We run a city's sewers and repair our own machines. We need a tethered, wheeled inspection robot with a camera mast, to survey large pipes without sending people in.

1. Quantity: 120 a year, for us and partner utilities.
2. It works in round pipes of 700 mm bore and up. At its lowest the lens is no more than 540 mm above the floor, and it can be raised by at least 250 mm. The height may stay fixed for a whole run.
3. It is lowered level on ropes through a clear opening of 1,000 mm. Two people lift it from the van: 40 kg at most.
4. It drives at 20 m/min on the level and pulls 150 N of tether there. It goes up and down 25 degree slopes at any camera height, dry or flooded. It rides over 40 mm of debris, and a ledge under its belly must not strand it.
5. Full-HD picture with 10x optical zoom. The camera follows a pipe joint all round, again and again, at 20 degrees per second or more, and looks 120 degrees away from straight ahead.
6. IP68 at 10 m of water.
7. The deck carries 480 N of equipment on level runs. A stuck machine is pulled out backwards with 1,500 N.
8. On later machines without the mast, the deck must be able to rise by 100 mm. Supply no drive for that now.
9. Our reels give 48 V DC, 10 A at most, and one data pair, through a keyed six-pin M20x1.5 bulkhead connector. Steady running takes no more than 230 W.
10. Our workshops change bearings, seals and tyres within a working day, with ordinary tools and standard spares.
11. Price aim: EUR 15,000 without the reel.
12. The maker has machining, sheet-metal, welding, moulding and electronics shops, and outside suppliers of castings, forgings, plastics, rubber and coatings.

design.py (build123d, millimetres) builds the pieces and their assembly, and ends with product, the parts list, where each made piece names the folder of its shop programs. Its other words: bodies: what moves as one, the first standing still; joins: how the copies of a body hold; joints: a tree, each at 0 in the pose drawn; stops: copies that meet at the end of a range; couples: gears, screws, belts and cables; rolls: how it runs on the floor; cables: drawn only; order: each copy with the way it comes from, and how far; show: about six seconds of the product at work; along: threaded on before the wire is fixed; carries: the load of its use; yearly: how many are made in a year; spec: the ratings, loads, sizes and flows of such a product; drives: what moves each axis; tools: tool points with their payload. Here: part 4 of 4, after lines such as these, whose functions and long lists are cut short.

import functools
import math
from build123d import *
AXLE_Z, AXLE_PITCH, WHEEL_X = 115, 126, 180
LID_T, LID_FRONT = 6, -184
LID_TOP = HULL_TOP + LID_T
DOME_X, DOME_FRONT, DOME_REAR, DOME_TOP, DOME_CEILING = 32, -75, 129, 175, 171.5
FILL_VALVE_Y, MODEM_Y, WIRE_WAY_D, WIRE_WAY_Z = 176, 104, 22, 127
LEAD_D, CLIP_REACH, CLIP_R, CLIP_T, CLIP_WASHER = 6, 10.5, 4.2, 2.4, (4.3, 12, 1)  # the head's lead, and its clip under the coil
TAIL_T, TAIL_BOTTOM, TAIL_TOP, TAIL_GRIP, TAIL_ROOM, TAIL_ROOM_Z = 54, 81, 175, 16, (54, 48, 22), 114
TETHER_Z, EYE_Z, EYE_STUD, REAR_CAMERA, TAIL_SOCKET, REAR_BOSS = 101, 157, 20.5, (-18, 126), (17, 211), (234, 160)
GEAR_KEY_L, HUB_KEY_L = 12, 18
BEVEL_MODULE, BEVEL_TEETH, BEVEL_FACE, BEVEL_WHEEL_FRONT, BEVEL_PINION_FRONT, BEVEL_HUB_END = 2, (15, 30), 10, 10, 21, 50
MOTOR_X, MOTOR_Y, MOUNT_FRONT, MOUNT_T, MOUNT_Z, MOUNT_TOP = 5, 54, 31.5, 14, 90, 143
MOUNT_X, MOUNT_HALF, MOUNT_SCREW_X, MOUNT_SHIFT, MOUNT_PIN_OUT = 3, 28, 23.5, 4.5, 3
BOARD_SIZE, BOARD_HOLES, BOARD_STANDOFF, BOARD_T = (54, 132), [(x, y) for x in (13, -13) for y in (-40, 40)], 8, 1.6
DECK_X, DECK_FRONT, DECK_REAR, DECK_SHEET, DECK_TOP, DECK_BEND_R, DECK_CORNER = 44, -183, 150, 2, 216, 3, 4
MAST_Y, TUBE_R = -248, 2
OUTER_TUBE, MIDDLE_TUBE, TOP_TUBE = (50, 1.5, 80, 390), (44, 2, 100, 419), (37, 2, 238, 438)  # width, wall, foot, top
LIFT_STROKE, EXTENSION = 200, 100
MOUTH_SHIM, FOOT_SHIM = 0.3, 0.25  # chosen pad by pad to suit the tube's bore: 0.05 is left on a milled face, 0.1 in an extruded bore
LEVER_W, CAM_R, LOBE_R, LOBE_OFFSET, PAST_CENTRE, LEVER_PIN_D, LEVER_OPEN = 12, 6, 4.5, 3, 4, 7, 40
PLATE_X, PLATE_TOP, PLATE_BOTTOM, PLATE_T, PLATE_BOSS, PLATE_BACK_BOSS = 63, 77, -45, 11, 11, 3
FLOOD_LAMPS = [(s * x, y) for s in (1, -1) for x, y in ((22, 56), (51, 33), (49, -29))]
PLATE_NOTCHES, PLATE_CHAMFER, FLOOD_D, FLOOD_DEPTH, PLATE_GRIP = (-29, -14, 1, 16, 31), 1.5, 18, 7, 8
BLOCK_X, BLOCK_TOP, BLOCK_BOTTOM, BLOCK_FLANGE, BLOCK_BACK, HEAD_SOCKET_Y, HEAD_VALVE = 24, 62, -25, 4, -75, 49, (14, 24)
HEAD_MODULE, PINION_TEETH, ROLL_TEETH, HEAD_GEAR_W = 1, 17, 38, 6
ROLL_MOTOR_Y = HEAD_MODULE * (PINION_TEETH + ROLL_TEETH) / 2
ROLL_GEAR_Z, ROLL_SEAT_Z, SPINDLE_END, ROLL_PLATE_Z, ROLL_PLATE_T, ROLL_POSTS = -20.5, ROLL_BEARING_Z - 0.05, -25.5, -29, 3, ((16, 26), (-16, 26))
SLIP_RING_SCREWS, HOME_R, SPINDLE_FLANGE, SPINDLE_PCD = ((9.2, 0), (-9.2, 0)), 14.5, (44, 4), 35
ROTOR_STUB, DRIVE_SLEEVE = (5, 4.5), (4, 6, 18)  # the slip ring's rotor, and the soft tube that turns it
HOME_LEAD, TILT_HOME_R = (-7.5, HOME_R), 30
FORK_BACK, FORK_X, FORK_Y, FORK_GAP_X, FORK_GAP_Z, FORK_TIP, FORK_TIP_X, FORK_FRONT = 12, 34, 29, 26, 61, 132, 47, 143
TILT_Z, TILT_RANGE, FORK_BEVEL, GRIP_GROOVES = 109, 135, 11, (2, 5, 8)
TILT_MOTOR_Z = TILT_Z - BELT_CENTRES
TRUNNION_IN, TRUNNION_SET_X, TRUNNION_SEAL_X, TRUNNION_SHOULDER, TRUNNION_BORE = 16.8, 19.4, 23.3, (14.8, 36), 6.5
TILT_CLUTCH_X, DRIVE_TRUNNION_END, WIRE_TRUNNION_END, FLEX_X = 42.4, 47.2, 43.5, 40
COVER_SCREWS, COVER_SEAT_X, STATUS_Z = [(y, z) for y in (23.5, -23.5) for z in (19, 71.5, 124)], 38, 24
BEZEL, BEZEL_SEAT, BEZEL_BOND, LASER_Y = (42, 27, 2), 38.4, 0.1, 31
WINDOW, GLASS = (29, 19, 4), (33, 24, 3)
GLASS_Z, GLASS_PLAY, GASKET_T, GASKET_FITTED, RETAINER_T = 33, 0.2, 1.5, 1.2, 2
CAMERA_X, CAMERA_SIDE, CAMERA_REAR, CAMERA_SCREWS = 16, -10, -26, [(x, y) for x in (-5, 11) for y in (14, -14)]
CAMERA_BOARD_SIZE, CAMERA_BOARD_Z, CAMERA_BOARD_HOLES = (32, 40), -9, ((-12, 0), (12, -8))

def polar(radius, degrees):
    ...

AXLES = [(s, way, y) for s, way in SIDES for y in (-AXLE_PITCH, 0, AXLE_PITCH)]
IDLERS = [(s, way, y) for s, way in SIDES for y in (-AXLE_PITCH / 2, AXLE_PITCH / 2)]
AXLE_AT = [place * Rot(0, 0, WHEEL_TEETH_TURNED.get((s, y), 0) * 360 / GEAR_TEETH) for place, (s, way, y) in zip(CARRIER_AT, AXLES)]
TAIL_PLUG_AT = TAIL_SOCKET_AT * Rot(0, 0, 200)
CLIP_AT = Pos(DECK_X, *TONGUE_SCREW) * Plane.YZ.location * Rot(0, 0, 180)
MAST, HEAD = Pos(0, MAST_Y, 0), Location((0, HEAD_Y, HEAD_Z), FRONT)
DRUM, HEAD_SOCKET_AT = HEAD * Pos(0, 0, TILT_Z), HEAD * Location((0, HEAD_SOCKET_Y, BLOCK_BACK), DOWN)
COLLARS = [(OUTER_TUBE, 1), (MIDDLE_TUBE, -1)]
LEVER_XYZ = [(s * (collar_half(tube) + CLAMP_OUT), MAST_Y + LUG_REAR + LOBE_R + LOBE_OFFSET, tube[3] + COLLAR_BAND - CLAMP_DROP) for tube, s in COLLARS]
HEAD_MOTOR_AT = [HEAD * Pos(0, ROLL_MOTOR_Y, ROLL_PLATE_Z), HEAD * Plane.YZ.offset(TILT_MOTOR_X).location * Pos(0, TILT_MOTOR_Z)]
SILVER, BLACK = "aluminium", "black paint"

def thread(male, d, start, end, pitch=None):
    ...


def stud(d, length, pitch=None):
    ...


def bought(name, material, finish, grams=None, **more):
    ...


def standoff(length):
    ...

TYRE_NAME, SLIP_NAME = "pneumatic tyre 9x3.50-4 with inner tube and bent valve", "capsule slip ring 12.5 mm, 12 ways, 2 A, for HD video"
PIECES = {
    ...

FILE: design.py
    "Carrier O-ring": {"bought": "ORING 39.6x1.5"}, "Spindle O-ring": {"bought": "ORING 17.5x1.5"}, "Idler O-ring": {"bought": "ORING 9.5x1.5"}, "Trunnion O-ring": {"bought": "ORING 10.4x1"},
    **{name: bought(f"parallel key DIN6885 A {size}", "steel C45", "steel")
       for name, size in (("Gear key", f"5 x 5 x {GEAR_KEY_L}"), ("Motor key", "3 x 3 x 16"))},
    "Hub key": bought(f"parallel key DIN6885 A 5 x 5 x {HUB_KEY_L}, stainless", "stainless steel 316", "stainless steel"),
    "Snap ring": bought("flat-wire snap ring for a 42 bore, 1.5 thick", "spring steel", "blackened steel", flexible=True),
    **{f"Circlip {d}": bought(f"shaft circlip DIN 471 {d} x 1", "spring steel", "blackened steel", flexible=True) for d in (10, 12, 15, 17)},
    "Axle washer": bought("heavy washer DIN 6340 M8, 8.4 x 23 x 4", "stainless steel 304", "stainless steel"),
    "Boss nut": bought("ISO4032 M4", "stainless steel 304", "stainless steel"),
    "Deck nut": bought("CLINCH M3", "hardened stainless steel A286", "stainless steel"),  # the kind for stainless sheet
    "Lead bush": bought("push-in cable bush for a 4 mm hole", "rubber EPDM", "black rubber"),
    "Lead clip": bought("nylon P-clip for a 6 mm cable, 9.5 wide, M4", "PA6", "black plastic"),
    "Clip washer": bought("large washer ISO 7093 M4, 4.3 x 12 x 1", "stainless steel 304", "stainless steel"),
    **{name: bought(f"polyester shim washer 8.2 x 20 x {t:g}, from a set of 0.05 to 0.5 in steps of 0.05", "PET", "#3c6ea8 plastic") for name, t in (("Mouth shim", MOUTH_SHIM), ("Foot shim", FOOT_SHIM))},
    "Drive sleeve": bought("silicone tube {} x {}, {} long".format(*DRIVE_SLEEVE), "silicone", "#d8d8d0 rubber"),
    "Mount pin": {"bought": "ISO2338 4x10"}, "Home magnet": {"bought": "MAGNET 3x2"},
    "Board standoff": standoff(BOARD_STANDOFF), "Roll standoff": standoff(15), "Head board spacer": bought("spacer sleeve 2.7 x 5 x 2", "brass", "nickel"),
    "Tyre": bought(TYRE_NAME, "rubber NR", "#2a2c2e rubber", 850), "Tyre valve": bought(TYRE_NAME, "brass", "brass", 12),
    "Fill valve": bought("gas fill valve M8 with sealing cap", "brass", "nickel", threads=[stud(8, LID_T)]),
    "Purge screw": bought("slotted sealing screw M4 x 5 with O-ring", "brass", "brass", threads=[stud(4, 5)]),
    "Tether connector": bought("keyed six-pin bulkhead connector M20 x 1.5, IP68, 300 V, 10 A", "stainless steel 316", "stainless steel", 60, threads=[stud(20, 12, 1.5)]),
    "Towing eye": bought("eye bolt DIN580 M12, stainless A2", "stainless steel 304", "stainless steel", threads=[stud(12, EYE_STUD)]),
    "Rear camera": bought("bulkhead camera M16 x 1.5 with a ring of LEDs, IP68, 12 V, 2.4 W", "stainless steel 316", "stainless steel", 45, threads=[stud(16, 12, 1.5)]),
    "Lead socket": bought("circular connector M12 A, 17 pins, panel, front mount, with flying leads, IP68, 30 V, 1.5 A", "brass", "nickel", 18,
                          threads=[stud(16, 15, 1.5), thread(False, 12, (0, 0, 4), (0, 0, -5), 1)]),
    "Lead plug": bought("moulded cable plug M12 A, 17 pins, angled, IP68, 30 V, 1.5 A", "PA6", "black plastic", 24, threads=[thread(True, 12, (0, 0, 8.5), (0, 0, 0), 1)]),
    "Tether modem": bought("two-wire video and data modem with attitude sensor, two video inputs, 12 V, 3 W", "aluminium", "black plastic", 45),
    "Stop relay": bought("power relay for circuit boards, 29 x 12.7 x 15.7, changeover contact 16 A, coil 48 V DC, 0.4 W", "PA6", "black plastic", 12),
    "Home switch": bought("Hall switch 3.8 to 24 V in a 4 x 3 case", "PA6", "black plastic", 0.1),
    "Slip ring stator": bought(SLIP_NAME, "PA6", "black plastic", 8), "Slip ring rotor": bought(SLIP_NAME, "PA6", "black plastic", 2),
    "Flood lamp": bought("sealed LED lamp 18 mm with reflector and driver, 12 V 3.5 W", "aluminium", "chrome", 4),
    "Main lamp": bought("twin LED lamp with reflectors and driver, 12 V 8 W", "aluminium", "chrome", 5),
    "Status lamp": bought("sealed indicator LED 5 mm, 2 V, 10 mA", "PC", "#dfe8e4 plastic", 0.3),
    "Lamp glass": bought("toughened glass 29 x 15 x 2", "glass", "clear"),
    "Window glass": bought("toughened window 33 x 24 x 3 with transparent heater, 12 V, 1 W", "glass", "clear"),
    "Zoom camera": bought("block camera 1920 x 1080, 10x optical zoom and autofocus, 12 V, 3.5 W", "PC", "#2b211c plastic", 77,
                          threads=[*(thread(False, 3, (x, y, CAMERA_REAR), (x, y, CAMERA_REAR + 8)) for x, y in CAMERA_SCREWS),
                                   *(thread(False, 2, (CAMERA_SIDE, y, CAMERA_BOARD_Z + z), (CAMERA_SIDE + 5.5, y, CAMERA_BOARD_Z + z)) for z, y in CAMERA_BOARD_HOLES)]),
    "Laser": bought("laser diode module 6 x 18, 650 nm, 5 V, 1 mW, class 2", "brass", "brass", 3)}
PIECES["Outer rim"]["inside"] = BLACK
for name in ("Camera screw", "Camera board screw"):  # the camera's case is plastic, and takes 2.2 diameters of each
    PIECES[name]["bought"] = PIECES[name]["bought"].replace("thread lock", "a nylon patch")
PIECES["Trunnion screw"] = bought("cone-point set screw ISO 4027 M4 x 8 with thread sealant", "stainless steel 304", "stainless steel", threads=[stud(4, 6.5)])
PIECES["Clamp rod"]["bought"] += ", and a nylon patch under the knob"
PIECES["Clamp knob"]["threads"] = [thread(False, 4, (0, 0, 0), (0, 0, 10))]
PIECES["Lever pin"]["threads"] = [thread(False, 4, (LEVER_PIN_D / 2, 0, 0), (-LEVER_PIN_D / 2, 0, 0))]


def some(piece, *numbers):
    return [f"{piece}-{n}" for n in numbers]


def first(piece, count):
    return some(piece, *range(1, count + 1))


def set_of(piece, size, k):
    """The k-th set of so many copies, counted from 1."""
    return some(piece, *range(size * (k - 1) + 1, size * k + 1))


def one(*pieces):
    return [f"{piece}-1" for piece in pieces]


def each(k, *pieces):
    return [f"{piece}-{k}" for piece in pieces]


def put(copies, way=None, travel=30, path=None):
    step = {"put": copies if isinstance(copies, list) else [copies]}
    return {**step, "path": path} if path else {**step, "from": list(way), "travel": travel} if way else step


def group(name, *steps):
    return {"group": name, "steps": list(steps)}


def toward(place, way):
    """A direction of a piece, in the robot's frame."""
    return [round(v, 4) for v in (place * Pos(way)).position - place.position]


def point(place, x=0, y=0, z=0):
    return [round(v, 2) for v in (place * Pos(x, y, z)).position]


PX, NX, PY, NY, PZ, NZ = (1, 0, 0), (-1, 0, 0), (0, 1, 0), (0, -1, 0), (0, 0, 1), (0, 0, -1)
FACE_WAYS = (PY, NY, PX, NX)
SIDE_NAME = {1: "left", -1: "right"}
BODIES, JOINTS, COUPLES, JOINS, ORDER = {"frame": ["Hull-1"]}, [], [], [], [put("Hull-1")]


def hinge(name, on, body, copies, at, axis, **more):
    BODIES[body] = copies
    JOINTS.append({"name": name, "type": "hinge", "on": on, "moves": body, "at": list(at), "axis": list(axis), **more})


def mesh(follower, driver, ratio, between):
    COUPLES.append({"follows": follower, "drive": driver, "ratio": ratio, "between": between})


def join(kind, holder, *copies):
    JOINS.extend([copy, holder, kind] for copy in copies)


# Wheel drives: motor, bevel pair, middle axle, idlers, outer axles.
AXLE_JOINTS = [f"{SIDE_NAME[s]} {'drive' if y < 0 else 'rear axle' if y else 'middle axle'}" for s, way, y in AXLES]
WHEEL_NUMBER = {1: 1, 3: 2, 4: 3, 6: 4}
WHEEL_STEPS = []
for n, (s, way, y) in enumerate(IDLERS, 1):
    hinge(f"idler {n}", "frame", f"idler {n}", each(n, "Idler gear", "Idler bush"), (0, y, AXLE_Z), PX)
    join("press", "Hull-1", f"Idler pin-{n}")
    join("press", f"Idler gear-{n}", f"Idler bush-{n}")
    ORDER += [group(f"idler {n}", put(f"Idler gear-{n}"), put(f"Idler bush-{n}", (s, 0, 0), 12)), put(f"@idler {n}", PZ, 70),
              group(f"idler pin {n}", put(f"Idler pin-{n}"), put(f"Idler O-ring-{n}", (-s, 0, 0), 25)), put(f"@idler pin {n}", (s, 0, 0), 30),
              put(f"Circlip 10-{n}", path=[[-4 * s, 0, 0], [0, 0, 50]])]
for n, ((s, way, y), place, name) in enumerate(zip(AXLES, AXLE_AT, AXLE_JOINTS), 1):
    out, inward, keyed = (s, 0, 0), (-s, 0, 0), toward(place, PX)
    w, m = WHEEL_NUMBER.get(n), 1 + (s < 0)
    shaft, small_tyre = (f"End axle-{w}", f"Small tyre-{w}") if w else (f"Middle axle-{m}", f"Middle tyre-{m}")
    inner, outer = (set_of(f"Axle bearing {ring} ring", 2, n) for ring in ("inner", "outer"))
    keys = each(n, "Gear key", "Hub key") + ([] if w else [f"Gear key-{6 + m}"])
    turning = [shaft, small_tyre, *inner, *keys, *each(n, "Axle sleeve", "Axle gear", "Circlip 15", "Wheel hub", "Axle washer", "Axle screw")]
    join("press", f"Axle carrier-{n}", f"Axle seal-{n}", *outer)
    join("press", shaft, *inner, *keys)
    join("glue", f"Wheel hub-{n}", small_tyre)
    # Both bearings are pressed onto the bare axle by their inner rings. The set is then pushed into the carrier by its outer rings and their spacer, so no force passes the balls.
    ORDER += [group(f"axle {n}", put(shaft), put([outer[0], inner[0]], inward, 85), put(f"Axle sleeve-{n}", inward, 75), put(f"Bearing spacer-{n}", inward, 75), put([outer[1], inner[1]], inward, 50)),
              group(f"cartridge {n}", put(f"Axle carrier-{n}"), put(f"Axle seal-{n}", inward, 55), put(f"@axle {n}", inward, 80), put(f"Carrier O-ring-{n}", inward, 40), put(keys, keyed, 8)),
              put(f"@cartridge {n}", out, 50), put(set_of("Carrier screw", 4, n), out)]
    WHEEL_STEPS += [group(f"small wheel {n}", put(f"Wheel hub-{n}"), put(small_tyre, inward, 40)), put(f"@small wheel {n}", out, 60), put(f"Axle washer-{n}", out), put(f"Axle screw-{n}", out)]
    if w:
        extender_screws, wheel_screws, rim_screws = (set_of(piece, 3, w) for piece in ("Extender screw", "Wheel screw", "Rim screw"))
        turning += each(w, "Hub extender", "Outer rim", "Inner rim", "Tyre", "Tyre valve") + extender_screws + wheel_screws + rim_screws
        join("press", f"Outer rim-{w}", f"Tyre-{w}")  # the air in the tube presses the beads against the rim's flanges
        join("press", f"Inner rim-{w}", f"Tyre-{w}")
        join("glue", f"Tyre-{w}", f"Tyre valve-{w}")  # its foot is vulcanised to the inner tube
        WHEEL_STEPS += [put(f"Hub extender-{w}", out), put(extender_screws, out, 70),
                        group(f"wheel {w}", put(f"Inner rim-{w}"), put(each(w, "Tyre", "Tyre valve"), out, 80), put(f"Outer rim-{w}", out, 45), put(rim_screws, inward, 50)),
                        put(f"@wheel {w}", out, 50), put(wheel_screws, out, 50)]
    else:
        turning.append(f"Bevel wheel-{m}")
    hinge(name, "frame", name.replace("drive", "front axle"), turning, (0, y, AXLE_Z), PX)
for n, (s, way, y) in enumerate(AXLES, 1):
    ORDER.append(put(f"Axle gear-{n}", path=[[-s * (19 if y else 36), 0, 0], [0, 0, 70]]))
    ORDER += [] if y else [put(f"Bevel wheel-{1 + (s < 0)}", path=[[-s * 21, 0, 0], [0, 0, 70]])]
    ORDER.append(put(f"Circlip 15-{n}", path=[[-s * 5, 0, 0], [0, 0, 50]]))
for m, s in enumerate((1, -1), 1):
    front, middle, rear = AXLE_JOINTS[3 * m - 3:3 * m]
    gears, idlers = set_of("Axle gear", 3, m), set_of("Idler gear", 2, m)
    motor = f"{SIDE_NAME[s]} motor"
    hinge(motor, "frame", motor, each(m, "Drive motor shaft", "Bevel pinion", "Motor key", "Pinion bearing inner ring", "Circlip 17"), (s * MOTOR_X, -s * MOTOR_Y, AXLE_Z), PY)
    mesh(f"idler {2 * m - 1}", front, -1, [idlers[0], gears[0]])
    mesh(middle, f"idler {2 * m - 1}", -1, [gears[1], idlers[0]])
    mesh(f"idler {2 * m}", middle, -1, [idlers[1], gears[1]])
    mesh(rear, f"idler {2 * m}", -1, [gears[2], idlers[1]])
    mesh(motor, middle, BEVEL_TEETH[1] / BEVEL_TEETH[0], each(m, "Bevel pinion", "Bevel wheel"))
    join("press", f"Drive motor shaft-{m}", f"Motor key-{m}")
    join("press", f"Motor mount-{m}", f"Pinion bearing outer ring-{m}")
    join("press", f"Bevel pinion-{m}", f"Pinion bearing inner ring-{m}")
    join("press", "Hull-1", f"Mount pin-{m}")
    ahead, behind = (0, s, 0), (0, -s, 0)
    ORDER += [group(f"flanged motor {m}", put(each(m, "Drive motor", "Drive motor shaft")), put(f"Motor key-{m}", (s, 0, 0), 8), put(f"Motor flange-{m}", ahead), put(set_of("Motor screw", 4, m), ahead)),
              group(motor, put(f"Motor mount-{m}"), put(each(m, "Pinion bearing outer ring", "Pinion bearing inner ring"), behind), put(f"Bevel pinion-{m}", ahead), put(f"Circlip 17-{m}", behind, 5),
                    put(f"@flanged motor {m}", behind), put(set_of("Flange screw", 4, m), behind)),
              put(f"Mount pin-{m}", PZ), put(f"@{motor}", path=[[-s * MOUNT_SHIFT, 0, 0], [0, 0, 70]]), put(set_of("Mount screw", 2, m), PZ, 70)]

# Electronics, tail, lid and deck. The scissor frame is parked by the mast bracket, so its pivots are no joints and its actuator is left out
join("glue", "Lid-1", "Tether modem-1")  # by heat-conducting tape
join("glue", "Drive board-1", *first("Stop relay", 2))  # soldered
join("press", "Platform-1", *first("Deck nut", 6))  # clinched into the sheet
ORDER += [
    put(first("Board standoff", 4), PZ), group("drive board", put("Drive board-1"), put(first("Stop relay", 2), PZ)), put("@drive board", PZ), put(first("Board screw", 4), PZ),
    group("tail", put("Tail cap-1"), put("Tail O-ring-1", NY, 5), put("Tether connector-1", PY), put("Rear camera-1", PY), put("Lead socket-1", PZ),
          *[step for k, out in ((3, PX), (4, NX)) for step in (put(f"Lifting boss-{k}", out), put(f"Boss screw-{k}", out))]),
    put("@tail", PY), put(first("Tail screw", 4), PY, 70), put("Towing eye-1", PY),
    put("Lid seal-1", PZ, 5),
    group("lid", put("Lid-1"), put("Tether modem-1", NZ), put("Fill valve-1", PZ)), put("@lid", PZ, 40), put(first("Lid screw", 4), PZ),
    group("scissor", put(first("Cross rod", 5)),
          put(some("Arm spacer", 2, 3), PX, 10), put("Scissor arm-1", PX, 10), put("Scissor arm-2", PX, 10), put(some("Arm spacer", 1, 4), PX, 10),
          put(some("Arm spacer", 6, 7), NX, 10), put("Scissor arm-3", NX, 10), put("Scissor arm-4", NX, 10), put(some("Arm spacer", 5, 8), NX, 10)),
    put("Left rail-1", PZ), put("Right rail-1", PZ), put(first("Rail screw", 16), PZ),
    put("Lead plug-1", PZ, 15),  # its lead is laid between the dome and the left rail, where the arms and the platform then cover it
    *[step for k, out, inward in ((1, PX, NX), (2, NX, PX)) for step in (put(f"Lifting boss-{k}", out), put(f"Boss screw-{k}", out), put(f"Boss nut-{k}", inward, 6))],
    put("@scissor", PZ, 40),
    group("platform", put("Platform-1"), put(first("Deck nut", 6), NZ, 5), put("Deck end-1", PY, 15), put("Deck plate-1", PZ), put(first("Deck screw", 6) + first("Deck end screw", 2), PZ)), put("@platform", PZ, 40),
    put(set_of("Slot roller", 4, 1), PX), put(set_of("Roller screw", 4, 1), PX), put(set_of("Slot roller", 4, 2), NX), put(set_of("Roller screw", 4, 2), NX)]

# Mast: both stages are drawn out by hand and clamped by their levers. It holds no drive, and is open at its foot, so that it drains and can be rinsed.
PADS = {name: set_of("Guide pad", 4, k) for k, name in enumerate(("outer", "mouth", "foot", "top"), 1)}
SHIMS = {name: set_of(piece, 4, k) for name, piece, k in (("outer", "Mouth shim", 1), ("mouth", "Mouth shim", 2), ("foot", "Foot shim", 1), ("top", "Foot shim", 2))}
STUDS = {name: set_of("Stop stud", 2, k) for k, name in enumerate(("middle", "top"), 1)}
ON_TOP_TUBE = (one("Top tube", "Mast cap", "Head block", "Block seal", "Lamp plate", "Roll seal", "Snap ring", "Roll bearing outer ring", "Home switch", "Roll motor plate", "Lead bush", "Block board",
                   "Slip ring stator", "Head motor", "Support bearing outer ring") + each(2, "Lead socket", "Lead plug", "Fill valve")
               + PADS["top"] + SHIMS["top"] + STUDS["top"] + first("Top tube screw", 3) + first("Cap screw", 4) + first("Lamp plate screw", 9) + first("Flood lamp", 6)
               + first("Roll standoff", 4) + first("Roll plate screw", 2) + first("Block board screw", 2) + first("Slip ring screw", 2) + first("Head motor screw", 2))
BODIES["middle tube"] = (one("Middle tube", "Upper collar") + PADS["mouth"] + PADS["foot"] + SHIMS["mouth"] + SHIMS["foot"] + STUDS["middle"] + set_of("Collar set screw", 4, 2)
                         + each(2, "Lever pin", "Clamp rod", "Clamp knob"))
BODIES["top tube"] = ON_TOP_TUBE
JOINTS += [{"name": "lift", "type": "slide", "on": "frame", "moves": "middle tube", "at": [0, MAST_Y, OUTER_TUBE[3]], "axis": PZ, "range": [0, LIFT_STROKE],
            "after": {"lift lock": LEVER_OPEN}, "holds_by": ["Lower collar-1", "Middle tube-1"]},
           {"name": "extension", "type": "slide", "on": "middle tube", "moves": "top tube", "at": [0, MAST_Y, MIDDLE_TUBE[3]], "axis": PZ, "range": [0, EXTENSION],
            "after": {"extension lock": LEVER_OPEN}, "holds_by": ["Upper collar-1", "Top tube-1"]}]
hinge("lift lock", "frame", "lower lever", ["Cam lever-1"], LEVER_XYZ[0], PX, range=[0, 180], holds_by=["Cam lever-1", "Lower collar-1"])
hinge("extension lock", "middle tube", "upper lever", ["Cam lever-2"], LEVER_XYZ[1], PX, range=[0, 180], holds_by=["Cam lever-2", "Upper collar-1"])
join("clamp", "Outer tube-1", *first("Mast band", 2))
join("press", "Outer tube-1", *PADS["outer"])
join("press", "Middle tube-1", *PADS["mouth"], *PADS["foot"])
join("press", "Top tube-1", *PADS["top"])
join("glue", "Middle tube-1", *STUDS["middle"])  # retaining compound keeps them in until the tube round them does
join("glue", "Top tube-1", *STUDS["top"])
for k, name in enumerate(one("Lower collar", "Upper collar"), 1):
    join("glue", name, *set_of("Collar set screw", 4, k))  # screwed in with thread lock; their tips stand in the tube's wall as pins
    join("glue", f"Lever pin-{k}", f"Clamp rod-{k}")  # screwed in with thread lock; the knob sets the clamp


def pad_steps(name, s):
    """Each pad takes its shim, and is pressed in from outside (1) or inside (-1) its tube."""
    return [step for pad, shim, way in zip(PADS[name], SHIMS[name], FACE_WAYS)
            for step in (group(pad.lower(), put(pad), put(shim, [-s * v for v in way], 3)), put(f"@{pad.lower()}", [s * v for v in way], 3))]


def stud_steps(copies):
    return [put(copy, way, 5) for copy, way in zip(copies, FACE_WAYS)]


def clamp_steps(k, collar_name):
    s = COLLARS[k - 1][1]
    return [put(collar_name, PZ, 70), put(set_of("Collar set screw", 4, k), (-s, 0, 0), 10),
            group(f"lever {k}", put(f"Cam lever-{k}"), put(f"Lever pin-{k}", (s, 0, 0), 20)),
            put(f"@lever {k}", (s, 0, 0), 20), put(f"Clamp rod-{k}", NY, 45), put(f"Clamp knob-{k}", NY, 12)]


MAST_STEPS = [
    group("top tube", put("Top tube-1"), *pad_steps("top", 1), *stud_steps(STUDS["top"])),
    group("middle tube", put("Middle tube-1"), *pad_steps("mouth", -1), put("@top tube", NZ, 345), *pad_steps("foot", 1), *stud_steps(STUDS["middle"])),
    group("mast", put("Outer tube-1"), *pad_steps("outer", -1), put("@middle tube", NZ, 365), put(first("Mast band", 2), PZ, 360), put(first("Band clamp screw", 2), PX),
          *clamp_steps(1, "Lower collar-1"), *clamp_steps(2, "Upper collar-1"), put("Mast bracket-1", PY), put(first("Band screw", 4), PY, 50)),
    put("@mast", NY, 40), put(first("Bracket screw", 4), NY), put("Tongue screw-2", NX)]
LEAD_STEPS = [put("Lead plug-2", PY, 15), put("Clip washer-1", PX, 10), put("Lead clip-1", PX, 10), put("Tongue screw-1", PX)]

# Head: the fork rolls on the lamp plate, and the camera drum tilts in the fork. Block, fork and drum are one room, filled with 1 bar of dry gas like the hull.
hinge("pan", "top tube", "fork",
      one("Fork", "Roll spindle", "Roll bearing inner ring", "Drive sleeve", "Spindle O-ring", "Roll gear", "Clutch plate", "Clutch spring", "Circlip 12", "Home magnet", "Slip ring rotor", "Head board", "Tilt motor plate", "Pulley bracket",
          "Tilt belt") + each(2, "Head motor", "Support bearing outer ring", "Home switch")
      + some("Head motor screw", 3, 4) + first("Spindle screw", 4) + first("Head board spacer", 4) + first("Head board screw", 4) + first("Cover screw", 12) + first("Lamp cap screw", 4)
      + [copy for k in (1, 2) for copy in each(k, "Slide screw", "Tilt seal", "Tilt bearing outer ring", "Cover seal", "Fork cover", "Status lamp",
                                               "Purge screw", "Cap seal", "Lamp cap", "Main lamp", "Lamp glass")], point(HEAD), PY)
hinge("roll motor", "top tube", "roll motor", each(1, "Head motor shaft", "Head pinion", "Support bearing inner ring"), point(HEAD_MOTOR_AT[0]), PY)
hinge("tilt", "fork", "camera",
      one("Camera housing", "Camera back", "Drum seal", "Zoom camera", "Camera plate", "Camera board", "Window gasket", "Window glass", "Window retainer", "Window bezel",
          "Drive trunnion", "Wire trunnion", "Tilt pulley")
      + each(2, "Clutch plate", "Clutch spring", "Circlip 12", "Home magnet") + first("Drum screw", 4) + first("Camera screw", 4) + first("Retainer screw", 4)
      + [copy for k in (1, 2) for copy in each(k, "Camera plate screw", "Camera board screw", "Laser", "Laser window", "Tilt bearing inner ring", "Trunnion O-ring", "Trunnion screw")],
      point(DRUM), PX, range=[-TILT_RANGE, TILT_RANGE])
hinge("tilt motor", "fork", "tilt motor", ["Motor pulley-1", *each(2, "Head motor shaft", "Support bearing inner ring")], point(HEAD_MOTOR_AT[1]), PX)
mesh("roll motor", "pan", -ROLL_TEETH / PINION_TEETH, ["Head pinion-1", "Roll gear-1"])
COUPLES.append({"follows": "tilt motor", "drive": "tilt", "between": ["Motor pulley-1", "Tilt pulley-1"], "belt": "Tilt belt-1"})
join("glue", "Lamp plate-1", *first("Flood lamp", 6))
join("press", "Lamp plate-1", "Roll seal-1", "Support bearing outer ring-1", "Roll bearing outer ring-1")
join("press", "Pulley bracket-1", "Support bearing outer ring-2")
join("press", "Roll spindle-1", "Roll bearing inner ring-1", "Drive sleeve-1")
join("press", "Slip ring rotor-1", "Drive sleeve-1")  # it gives the rotor torque only, and pulls out of the spindle with the roll drive
join("glue", "Clutch plate-1", "Home magnet-1")
join("glue", "Camera back-1", "Home magnet-2")
join("glue", "Roll motor plate-1", "Home switch-1")
join("glue", "Fork-1", "Home switch-2")
join("press", "Roll motor plate-1", "Lead bush-1")
join("press", "Fork-1", *first("Tilt seal", 2), *first("Tilt bearing outer ring", 2))
join("press", "Drive trunnion-1", "Tilt bearing inner ring-1")
join("press", "Wire trunnion-1", "Tilt bearing inner ring-2")
join("glue", "Camera housing-1", "Window bezel-1", *first("Laser", 2), *first("Laser window", 2))  # the lasers are potted in their bores, so their windows bear no pressure
for k, shaft in enumerate(one("Roll spindle", "Drive trunnion"), 1):
    join("snap", shaft, f"Circlip 12-{k}")
for k, wheel in enumerate(one("Head pinion", "Motor pulley"), 1):
    join("glue", f"Head motor shaft-{k}", wheel)
    join("glue", f"Fork cover-{k}", f"Status lamp-{k}")
    join("glue", f"Lamp cap-{k}", f"Lamp glass-{k}", f"Main lamp-{k}")


def cap_steps(k):
    return [group(f"lamp cap {k}", put(f"Lamp cap-{k}"), put(f"Lamp glass-{k}", PY, 10), put(f"Main lamp-{k}", PY, 10), put(f"Cap seal-{k}", PY, 5)),
            put(f"@lamp cap {k}", NY, 10), put(set_of("Lamp cap screw", 2, k), NY)]


def cover_steps(k, out):
    return [group(f"cover {k}", put(f"Fork cover-{k}"), put(f"Cover seal-{k}", [-v for v in out], 5), put(f"Status lamp-{k}", out, 10)),
            put(f"@cover {k}", out), put(set_of("Cover screw", 6, k), out), put(f"Purge screw-{k}", out, 10)]


def trunnion_steps(k, name, out, inward):
    """The bearing is pressed onto the trunnion by its inner ring, and then into the fork by its outer ring."""
    return [group(name.lower(), put(f"{name}-1"), put(each(k, "Tilt bearing outer ring", "Tilt bearing inner ring"), inward, 20), put(f"Trunnion O-ring-{k}", inward, 10)),
            put(f"@{name.lower()}", out)]


def clutch_steps(k, out):
    return [put(f"Clutch spring-{k}", out, 8), put(f"Circlip 12-{k}", out, 5)]


HEAD_STEPS = [
    group("camera module", put("Zoom camera-1"), put("Camera plate-1", PY, 10), put(first("Camera screw", 4), PY, 15), put("Camera board-1", NX, 10), put(first("Camera board screw", 2), NX, 10)),
    group("camera back", put("Camera back-1"), put("Drum seal-1", NY, 5), put("@camera module", NY, 20), put(first("Camera plate screw", 2), NY, 20), put("Home magnet-2", NX, 5)),
    group("camera", put("Camera housing-1"), put("Window gasket-1", PY, 55), put("Window glass-1", PY, 55), put("Window retainer-1", PY, 50), put(first("Retainer screw", 4), PY, 55),
          put("Window bezel-1", NY, 10), put(first("Laser", 2), PY, 40), put("Laser window-1", (0, -1, -1), 10), put("Laser window-2", (0, -1, 1), 10),
          # Lasers, heater and flat cable are plugged into the camera board while the back is held open; the flat cable's other end hangs out of the right trunnion's bore.
          put("@camera back", PY, 50), put(first("Drum screw", 4), NY, 50)),
    group("tilt drive", put("Tilt motor plate-1"), put(each(2, "Head motor", "Head motor shaft"), NX, 20), put(some("Head motor screw", 3, 4), PX, 10), put("Motor pulley-1", PX, 15)),
    group("pulley bracket", put("Pulley bracket-1"), put(each(2, "Support bearing outer ring", "Support bearing inner ring"), PX, 5)),
    group("fork", put("Fork-1"), put("Home switch-2", NX, 10),
          put("Tilt seal-1", PX, 12), put("Tilt seal-2", NX, 12),
          put("Spindle O-ring-1", PY, 10), put("Roll spindle-1", PY, 10), put(first("Spindle screw", 4), PY), put("@camera", NY, 90),
          *trunnion_steps(1, "Drive trunnion", PX, NX), *trunnion_steps(2, "Wire trunnion", NX, PX),
          put(first("Trunnion screw", 2), PZ, 45), *cap_steps(1), *cap_steps(2),
          put("@tilt drive", PX, 60), put("Tilt belt-1", PX, 15), put("Tilt pulley-1", PX, 15), put("@pulley bracket", PX, 15), put(first("Slide screw", 2), PX),
          put("Clutch plate-2", PX, 8), *clutch_steps(2, PX), *cover_steps(1, PX)),
    group("roll drive", put("Roll motor plate-1"), put("Home switch-1", NY, 5), put("Lead bush-1", PY, 5), put(each(1, "Head motor", "Head motor shaft"), PY, 20), put(some("Head motor screw", 1, 2), NY, 10),
          put("Head pinion-1", NY, 15), put(one("Slip ring stator", "Slip ring rotor"), PY, 20), put(first("Slip ring screw", 2), PY, 10), put("Drive sleeve-1", NY, 10)),
    group("lamp plate", put("Lamp plate-1"), put(first("Flood lamp", 6), PY, 12), put(each(1, "Support bearing outer ring", "Support bearing inner ring"), PY, 5),
          put(one("Roll bearing outer ring", "Roll bearing inner ring"), PY), put("Snap ring-1", PY, 10), put("Roll seal-1", NY, 10)),
    # The fork stands on its lamp caps, and a sleeve on the open rear face of the inner ring presses the lamp plate onto the spindle.
    group("head", put("@fork"), put("@lamp plate", PY, 40), put("Roll gear-1", PY, 15),
          group("pan clutch plate", put("Clutch plate-1"), put("Home magnet-1", PY, 5)), put("@pan clutch plate", PY, 8), *clutch_steps(1, PY), put(first("Roll standoff", 4), PY, 10),
          put("@roll drive", PY, 20), put(first("Roll plate screw", 2), PY, 10), put("Block board-1", PY, 10), put(first("Block board screw", 2), PY, 10),
          # Every lead of the fork now hangs out of its open right side on 80 mm of slack, and is plugged before the board is screwed down.
          put(first("Head board spacer", 4), NX, 5), put("Head board-1", NX, 10), put(first("Head board screw", 4), NX, 10), *cover_steps(2, NX)),
    group("head block", put("Head block-1"), put("Lead socket-2", PY, 20), put("Fill valve-2", PY, 10), put("Mast cap-1", NZ, 10), put(first("Cap screw", 4), NZ)),
    put("@head block", PZ, 20), put("Top tube screw-1", PY, 10), put("Top tube screw-2", PX, 10), put("Top tube screw-3", NX, 10),
    # The socket's flying leads, 150 long, are plugged into the block board while the head is held in front of the block.
    put("Block seal-1", NY, 5), put("@head", NY, 65), put(first("Lamp plate screw", 9), NY, 15)]
ORDER += MAST_STEPS + HEAD_STEPS + LEAD_STEPS + WHEEL_STEPS


def cable(d, *runs, finish="black rubber"):
    """Runs of (body, place, points); the direction at each point follows its neighbours."""
    stops = [(body, Vector(point(place, *p))) for body, place, points in runs for p in points]
    ways = [(stops[min(k + 1, len(stops) - 1)][1] - stops[max(k - 1, 0)][1]).normalized() for k in range(len(stops))]
    return {"d": d, "finish": finish, "through": [[body, [round(v, 2) for v in p], [round(v, 3) for v in way]] for (body, p), way in zip(stops, ways)]}


COIL_R, COIL_TURNS, COIL_X, COIL_Y, COIL_Z = 9.5, 20, 9, (-187, -192), (245, 475)


def coil(first_turn, last_turn):
    """Points of the coiled lead, five to a turn."""
    between = lambda ends, f: ends[0] + (ends[1] - ends[0]) * f
    return [(COIL_X + COIL_R * math.sin(0.4 * math.pi * k), between(COIL_Y, k / 5 / COIL_TURNS) + COIL_R * math.cos(0.4 * math.pi * k), between(COIL_Z, k / 5 / COIL_TURNS))
            for k in range(5 * first_turn, 5 * last_turn)]


def flex_spiral(first_step, last_step):
    """The camera's flat cable, in two and a half turns round the wire trunnion, eight points to a turn."""
    return [(-FLEX_X, *polar(7 + k / 4, -45 * k)) for k in range(first_step, last_step)]


HERE = Pos()

# The cable reel with its console is a cabinet of its own, and is left out: the wiring ends at the tail connector.
# Supply rails
#   48 V, 10 A: from the reel, whose emergency stop cuts the tether; fused at 8 A and clamped on the drive board (J1). With both wheel motors at their limit and all lit, it gives 7.3 A.
#   12 V, 1 A, for the hull: a converter on the drive board; gate drivers, modem, rear camera and the pan bridge, 0.7 A in all.
#   12 V, 5 A, for the head: a second converter, which the controller can switch off, so that a fault in the coiled lead leaves link and drive alive.
#     Fused at 2.5 A each to the fork (1.9 A) and to the flood lamps (1.75 A); each has two 1.5 A pins out and two back, and the fork's has three ways of the slip ring each way.
#   5 V: a regulator on the drive and block boards, and a step-down converter on the head board (0.15 A); controllers, encoders, switches, pressure sensors and lasers.
# Drivers and inputs
#   Wheel motors, 48 V, with encoders: an H-bridge each on the drive board (J2, J3), which a comparator limits to 3 A; the bridges brake when the link is lost.
#     With the tether's power off, the resting contact of a relay shorts each motor. The coils are fed ahead of a diode in the 48 V line, so motors that run as generators can't hold them in.
#   Modem and attitude sensor: drive board (J4), and the tether's data pair. The rear camera plugs into the modem's second input.
#   Pan motor, 12 V, limited to 0.14 A, both channels of its encoder, its home switch and the flood lamps: H-bridge, guarded inputs and switch on the drive board (J5),
#     by the coiled lead and the block board (J1; motor J3, home switch J4, lamps J5 and J6, slip ring J2).
#   Head board (J1): 12 V, bus and video through the slip ring. It also reads the head's pressure.
#   Tilt motor, 12 V, limited to 0.14 A, with encoder: H-bridge on the head board (J2); home switch (J8). After a clutch has slipped, the axis finds its switch again.
#   Main lamps (J3, J4) and status lamps (J6, J7): head board.
#   Camera board (J1): 12 V, 5 V, the lasers' switch, commands and video from the head board (J5), by the flat cable through the wire trunnion.
#     It shares them out to the camera (J2), the lasers (J3, J4) and the window heater (J5).
RED, GREY = "red plastic", "grey plastic"
IN_TRUNNION, ON_BLOCK_BOARD, PLUG_X = (-TRUNNION_IN, 0, 0), ROLL_PLATE_Z - 4, CAMERA_SIDE - BOARD_T - 1.5
LEAD_X, LEAD_Z = (DOME_X + DECK_X - DECK_SHEET) / 2, LID_TOP + LEAD_D / 2 + 0.3
CABLES = [
    cable(4, ("frame", HERE, [(0, 241, TETHER_Z), (0, 224, 101.5), (0, 210, 112), (0, 198, 124), (0, 184, 131), (0, 170, 140), (0, 150, 143), (0, 115, 146), (0, 96, 151), (0, 84, 154.6), (0, 76, 156.7), (0, 69, 157.2)]), finish=RED),
    cable(2, ("frame", HERE, [(4, 241, TETHER_Z), (4, 224, 101.5), (4, 210, 112), (4, 198, 124), (4, 184, 131), (4, 170, 140), (5, 150, 143), (7, 130, 144), (8, 114, 148), (8, 108, DOME_CEILING - 14)]), finish=GREY),
    cable(2, ("frame", HERE, [(REAR_CAMERA[0], 241, REAR_CAMERA[1]), (-17, 218, 126), (-7, 203, 127), (-5, 184, 131), (-5, 170, 140), (-6, 150, 143), (-7, 130, 144), (-8, 114, 148), (-8, 108, DOME_CEILING - 14)]),
          finish=GREY),
    cable(2, ("frame", HERE, [(6, MODEM_Y - 20, 166), (6, 64, 168), (3, 52, 167), (0, 47, 160)]), finish=GREY),
    cable(3, ("frame", HERE, [(5, -165, 133), (5, -160, 140), (5, -148, 143), (4, -100, 145), (3, -60, 147), (3, 60, 147), (8, 74, 148), (16, 80, 153), (19, 72, 162), (16, 59, 161)])),
    cable(3, ("frame", HERE, [(-12, 165, 131), (-13, 160, 139), (-14, 148, 142), (-16, 96, 146), (-16, 78, 153), (-16, 70, 162), (-16, 59, 162)])),
    cable(3.5, ("frame", HERE, [(*TAIL_SOCKET, TAIL_TOP - 19), (*TAIL_SOCKET, 142), (15, 209.5, 131), (9, 203, 125), (7, 192, 125), (8, 180, 130), (10, 168, 138), (13, 150, 142), (14, 100, 146), (14, 80, 150), (12, 68, 161),
                                (10, 40, 168), (10, -10, 168), (10, -24, 166), (10, -29, 159)]), finish=GREY),
    # The head's lead lies inside the deck, in the duct between the lid's dome and the left rail, and comes out ahead of the rail, clear of wheels and slings.
    cable(LEAD_D, ("frame", TAIL_PLUG_AT, [(0, 16, 19.5), (0, 28, 19.5)]),
          ("frame", HERE, [(31, 173.5, 189), (34, 167, 176), (36, 160, 164), (LEAD_X, 147, 157.8), *((LEAD_X, y, LEAD_Z) for y in (130, 115, 0, -150, -165)), (LEAD_X, -176, 157.5), (38.3, -185.5, 162),
                           (43, -189.5, 169), (48.3, -188, 181), *(point(CLIP_AT, CLIP_REACH, k, CLIP_WASHER[2] + CLIP_R) for k in (6, 0, -6)), (47.5, -186, 220), (40, -184, 233), (28, -187, 243), *coil(0, 1)[2:]]),
          ("middle tube", HERE, coil(1, 11)), ("top tube", HERE, coil(11, COIL_TURNS)[:-1]), ("top tube", HEAD_SOCKET_AT, [(-4, 40, 19.5), (0, 30, 19.5), (0, 16, 19.5)])),
    cable(3.5, ("top tube", HEAD, [(0, HEAD_SOCKET_Y, BLOCK_BACK + 19), (0, 47, -46), (0, 42, ON_BLOCK_BOARD)]), finish=GREY),
    cable(2, ("top tube", HEAD, [(10, 50, ON_BLOCK_BOARD), (12, 48, -42), (15, 40, -52), (14, 31, -61), (7.2, ROLL_MOTOR_Y, -66)]), finish=GREY),

    cable(3, ("top tube", HEAD, [(-8, 51, ON_BLOCK_BOARD), (-11, 48, -43), (-14, 38, -51), (-14, 20, -59), (-7, 5, -62), (0, 0, ROLL_PLATE_Z - 20)]), finish=GREY),
    cable(1, ("top tube", HEAD, [(0, 54, ON_BLOCK_BOARD), (-6, 50, -40), (-11, 36, -42), (-11, 18, -40), (*HOME_LEAD, -32), (*HOME_LEAD, -26), (-5.5, HOME_R, -24.3), (-2, HOME_R, -24.3)]), finish=GREY),
    *[cable(1.5, ("top tube", HEAD, [(s * 9, 52, -22), (s * 13, 52, -16), (s * 17, 53, 0.5 - PLATE_T)]), finish=RED) for s in (1, -1)],
    *[cable(1.5, ("top tube", HEAD, [(a[0] + f * (b[0] - a[0]), a[1] + f * (b[1] - a[1]), 2 - PLATE_T) for f in (k, 1 - k)]), finish=RED)
      for side in (FLOOD_LAMPS[:3], FLOOD_LAMPS[3:]) for a, b in zip(side, side[1:]) for k in [FLOOD_D / 2 / math.dist(a, b)]],
    cable(3, ("fork", HEAD, [(0, 0, ROLL_PLATE_Z + ROTOR_STUB[1]), (0, 0, 0), (0, 0, 20), (-4, 0, 29), (-16, 0, 33), (-34, 0, 33)]), finish=GREY),
    cable(2, ("fork", HEAD, [(-34, 0, 42), (-22, 0, 43), (-11, 0, TILT_MOTOR_Z)]), finish=GREY),
    cable(1.5, ("fork", HEAD, [(-34, 9, 50), (-22, 12, 51), (0, 14, 52), (24, 14, 52), (29.5, 14, 53.5), (31, 14, 60), (31, 14, 100), (30.6, 13.3, 121), (30.6, 13, 138), (33, 10, FORK_FRONT + 1.1)]), finish=RED),
    cable(1.5, ("fork", HEAD, [(-34, -9, 50), (-27, 0, 51), (-28, 11, 53), (-31, 14, 60), (-31, 14, 100), (-30.6, 13.3, 121), (-30.6, 13, 138), (-33, 10, FORK_FRONT + 1.1)]), finish=RED),
    cable(1, ("fork", HEAD, [(-FORK_GAP_X - 4, 0, TILT_Z - TILT_HOME_R), (-33.5, 0, 77.8), (-35, 0, 73), (-35, 0, 58), (-33, 0, 53)]), finish=GREY),
    *[cable(0.8, ("fork", HEAD, [(x, y + s / 2, z) for x, y, z in way]), finish=finish) for s, finish in ((1, RED), (-1, "black plastic"))
      for way in ([(-34, 4, 50), (-22, 13, 52), (0, 14.3, 51), (28, 14.1, 51), (35, 14, 50.5), (39, 14, 42), (41, 13, 28), (42.3, 6, 24.3), (FORK_TIP_X - 4, 0, STATUS_Z)],
                  [(-33, -4, 50), (-31, -3, 40), (-32, -1, 28.5), (-35, 0, 26.9), (-39, 0, 25.5), (4 - FORK_TIP_X, 0, STATUS_Z)])],
    # A ten-way flat cable, 5.5 wide, with a 45 degree fold at each end of its coil. The coil winds and unwinds by three eighths of a turn, and nothing twists.
    cable(0.3, ("camera", DRUM, [(PLUG_X + 0.6, 0, -7), (PLUG_X + 0.2, 0, -3.5), (PLUG_X - 1.5, 0, -0.8), IN_TRUNNION, (-FLEX_X + 2, 0, 0), (-FLEX_X, 2.5, 0), (-FLEX_X, 6, -0.2), *flex_spiral(1, 19)]),
          ("fork", DRUM, [(-FLEX_X, 0, -12.5), (-FLEX_X + 0.5, 0, -15.5)]), finish="#c8862a plastic"),
    cable(2, ("camera", DRUM, [(PLUG_X, 11, -5), (PLUG_X, 11, 8)]), finish=GREY),
    *[cable(1, ("camera", DRUM, [(PLUG_X, s * 17, -19), (-12.2, s * 20.8, -18.7), (-8, s * 22.5, -17.6), (-2.5, s * 23, -16.5), (0, s * 26, -15.8), (0, s * 30, -13.5), (0, s * LASER_Y, -8),
                                 (0, s * LASER_Y, 4)]), finish=RED) for s in (1, -1)],
    *[cable(0.8, ("camera", DRUM, [(x + s / 2, y, z) for x, y, z in ((PLUG_X, -13, -5), (PLUG_X, -14.5, 0), (-12.8, -18.5, 5), (-12.5, -19.5, 12), (-12.5, -19.5, 24), (-12.5, -18.3, 28.3),
                                                                     (-12.5, -15, 29.7), (-12.3, -10, 29.8), (-11.8, -7, 30.8), (-11.5, -6, GLASS_Z))]), finish=finish)
      for s, finish in ((1, RED), (-1, "black plastic"))]]

product = {
    "name": "Tethered sewer inspection crawler robot with camera mast",
    "yearly": 120,
    "pieces": PIECES, "bodies": BODIES, "joins": JOINS, "joints": JOINTS, "couples": COUPLES, "order": ORDER, "cables": CABLES,
    "stops": [{"joint": "lift", "at": 0, "between": ["Upper collar-1", "Lower collar-1"]}, {"joint": "lift", "at": LIFT_STROKE, "between": [STUDS["middle"][0], "Lower collar-1"]},
              {"joint": "extension", "at": 0, "between": ["Top tube screw-1", "Upper collar-1"]}, {"joint": "extension", "at": EXTENSION, "between": [STUDS["top"][0], "Upper collar-1"]}],
    "rolls": {"along": NY, "wheels": [[AXLE_JOINTS[n - 1], f"Tyre-{w}"] for n, w in WHEEL_NUMBER.items()]},
    "drives": [*({"joint": AXLE_JOINTS[3 * m - 3], "by": each(m, "Drive motor", "Drive motor shaft"), "rated": 12, "peak": 24, "speed": 210} for m in (1, 2)),
               {"joint": "pan", "by": each(1, "Head motor", "Head motor shaft"), "rated": 1.0, "peak": 1.25, "speed": 30},  # the peaks are where the clutches slip
               {"joint": "tilt", "by": each(2, "Head motor", "Head motor shaft"), "rated": 0.7, "peak": 1.05, "speed": 37}],
    "carries": [{"on": ["Deck plate-1"], "newtons": 480}],
    "tools": [{"on": "Window glass-1", "at": point(DRUM, z=GLASS_Z + GLASS[2]), "payload_kg": 0}],
    "show": [{"move": {"lift lock": LEVER_OPEN, "extension lock": LEVER_OPEN}, "seconds": 0.3}, {"move": {"lift": LIFT_STROKE, "extension": EXTENSION}, "seconds": 1.2},
             {"move": {"lift lock": 0, "extension lock": 0}, "seconds": 0.3}, {"light": True, "seconds": 0.3}, {"move": {"roll": 400}, "seconds": 1.6},
             {"move": {"tilt": -75}, "seconds": 0.8}, {"move": {"pan": 360}, "seconds": 1.8}, {"move": {"tilt": 0}, "seconds": 0.7}],
    "spec": {"grams": 28000,
             "volts": 48, "watts": 230, "hot": {"Window glass-1": 35}, "ip": 68, "depth_m": 10, "use": "outdoor, wet", "loads": [{"on": "Towing eye-1", "newtons": 1500, "way": PY}]}}
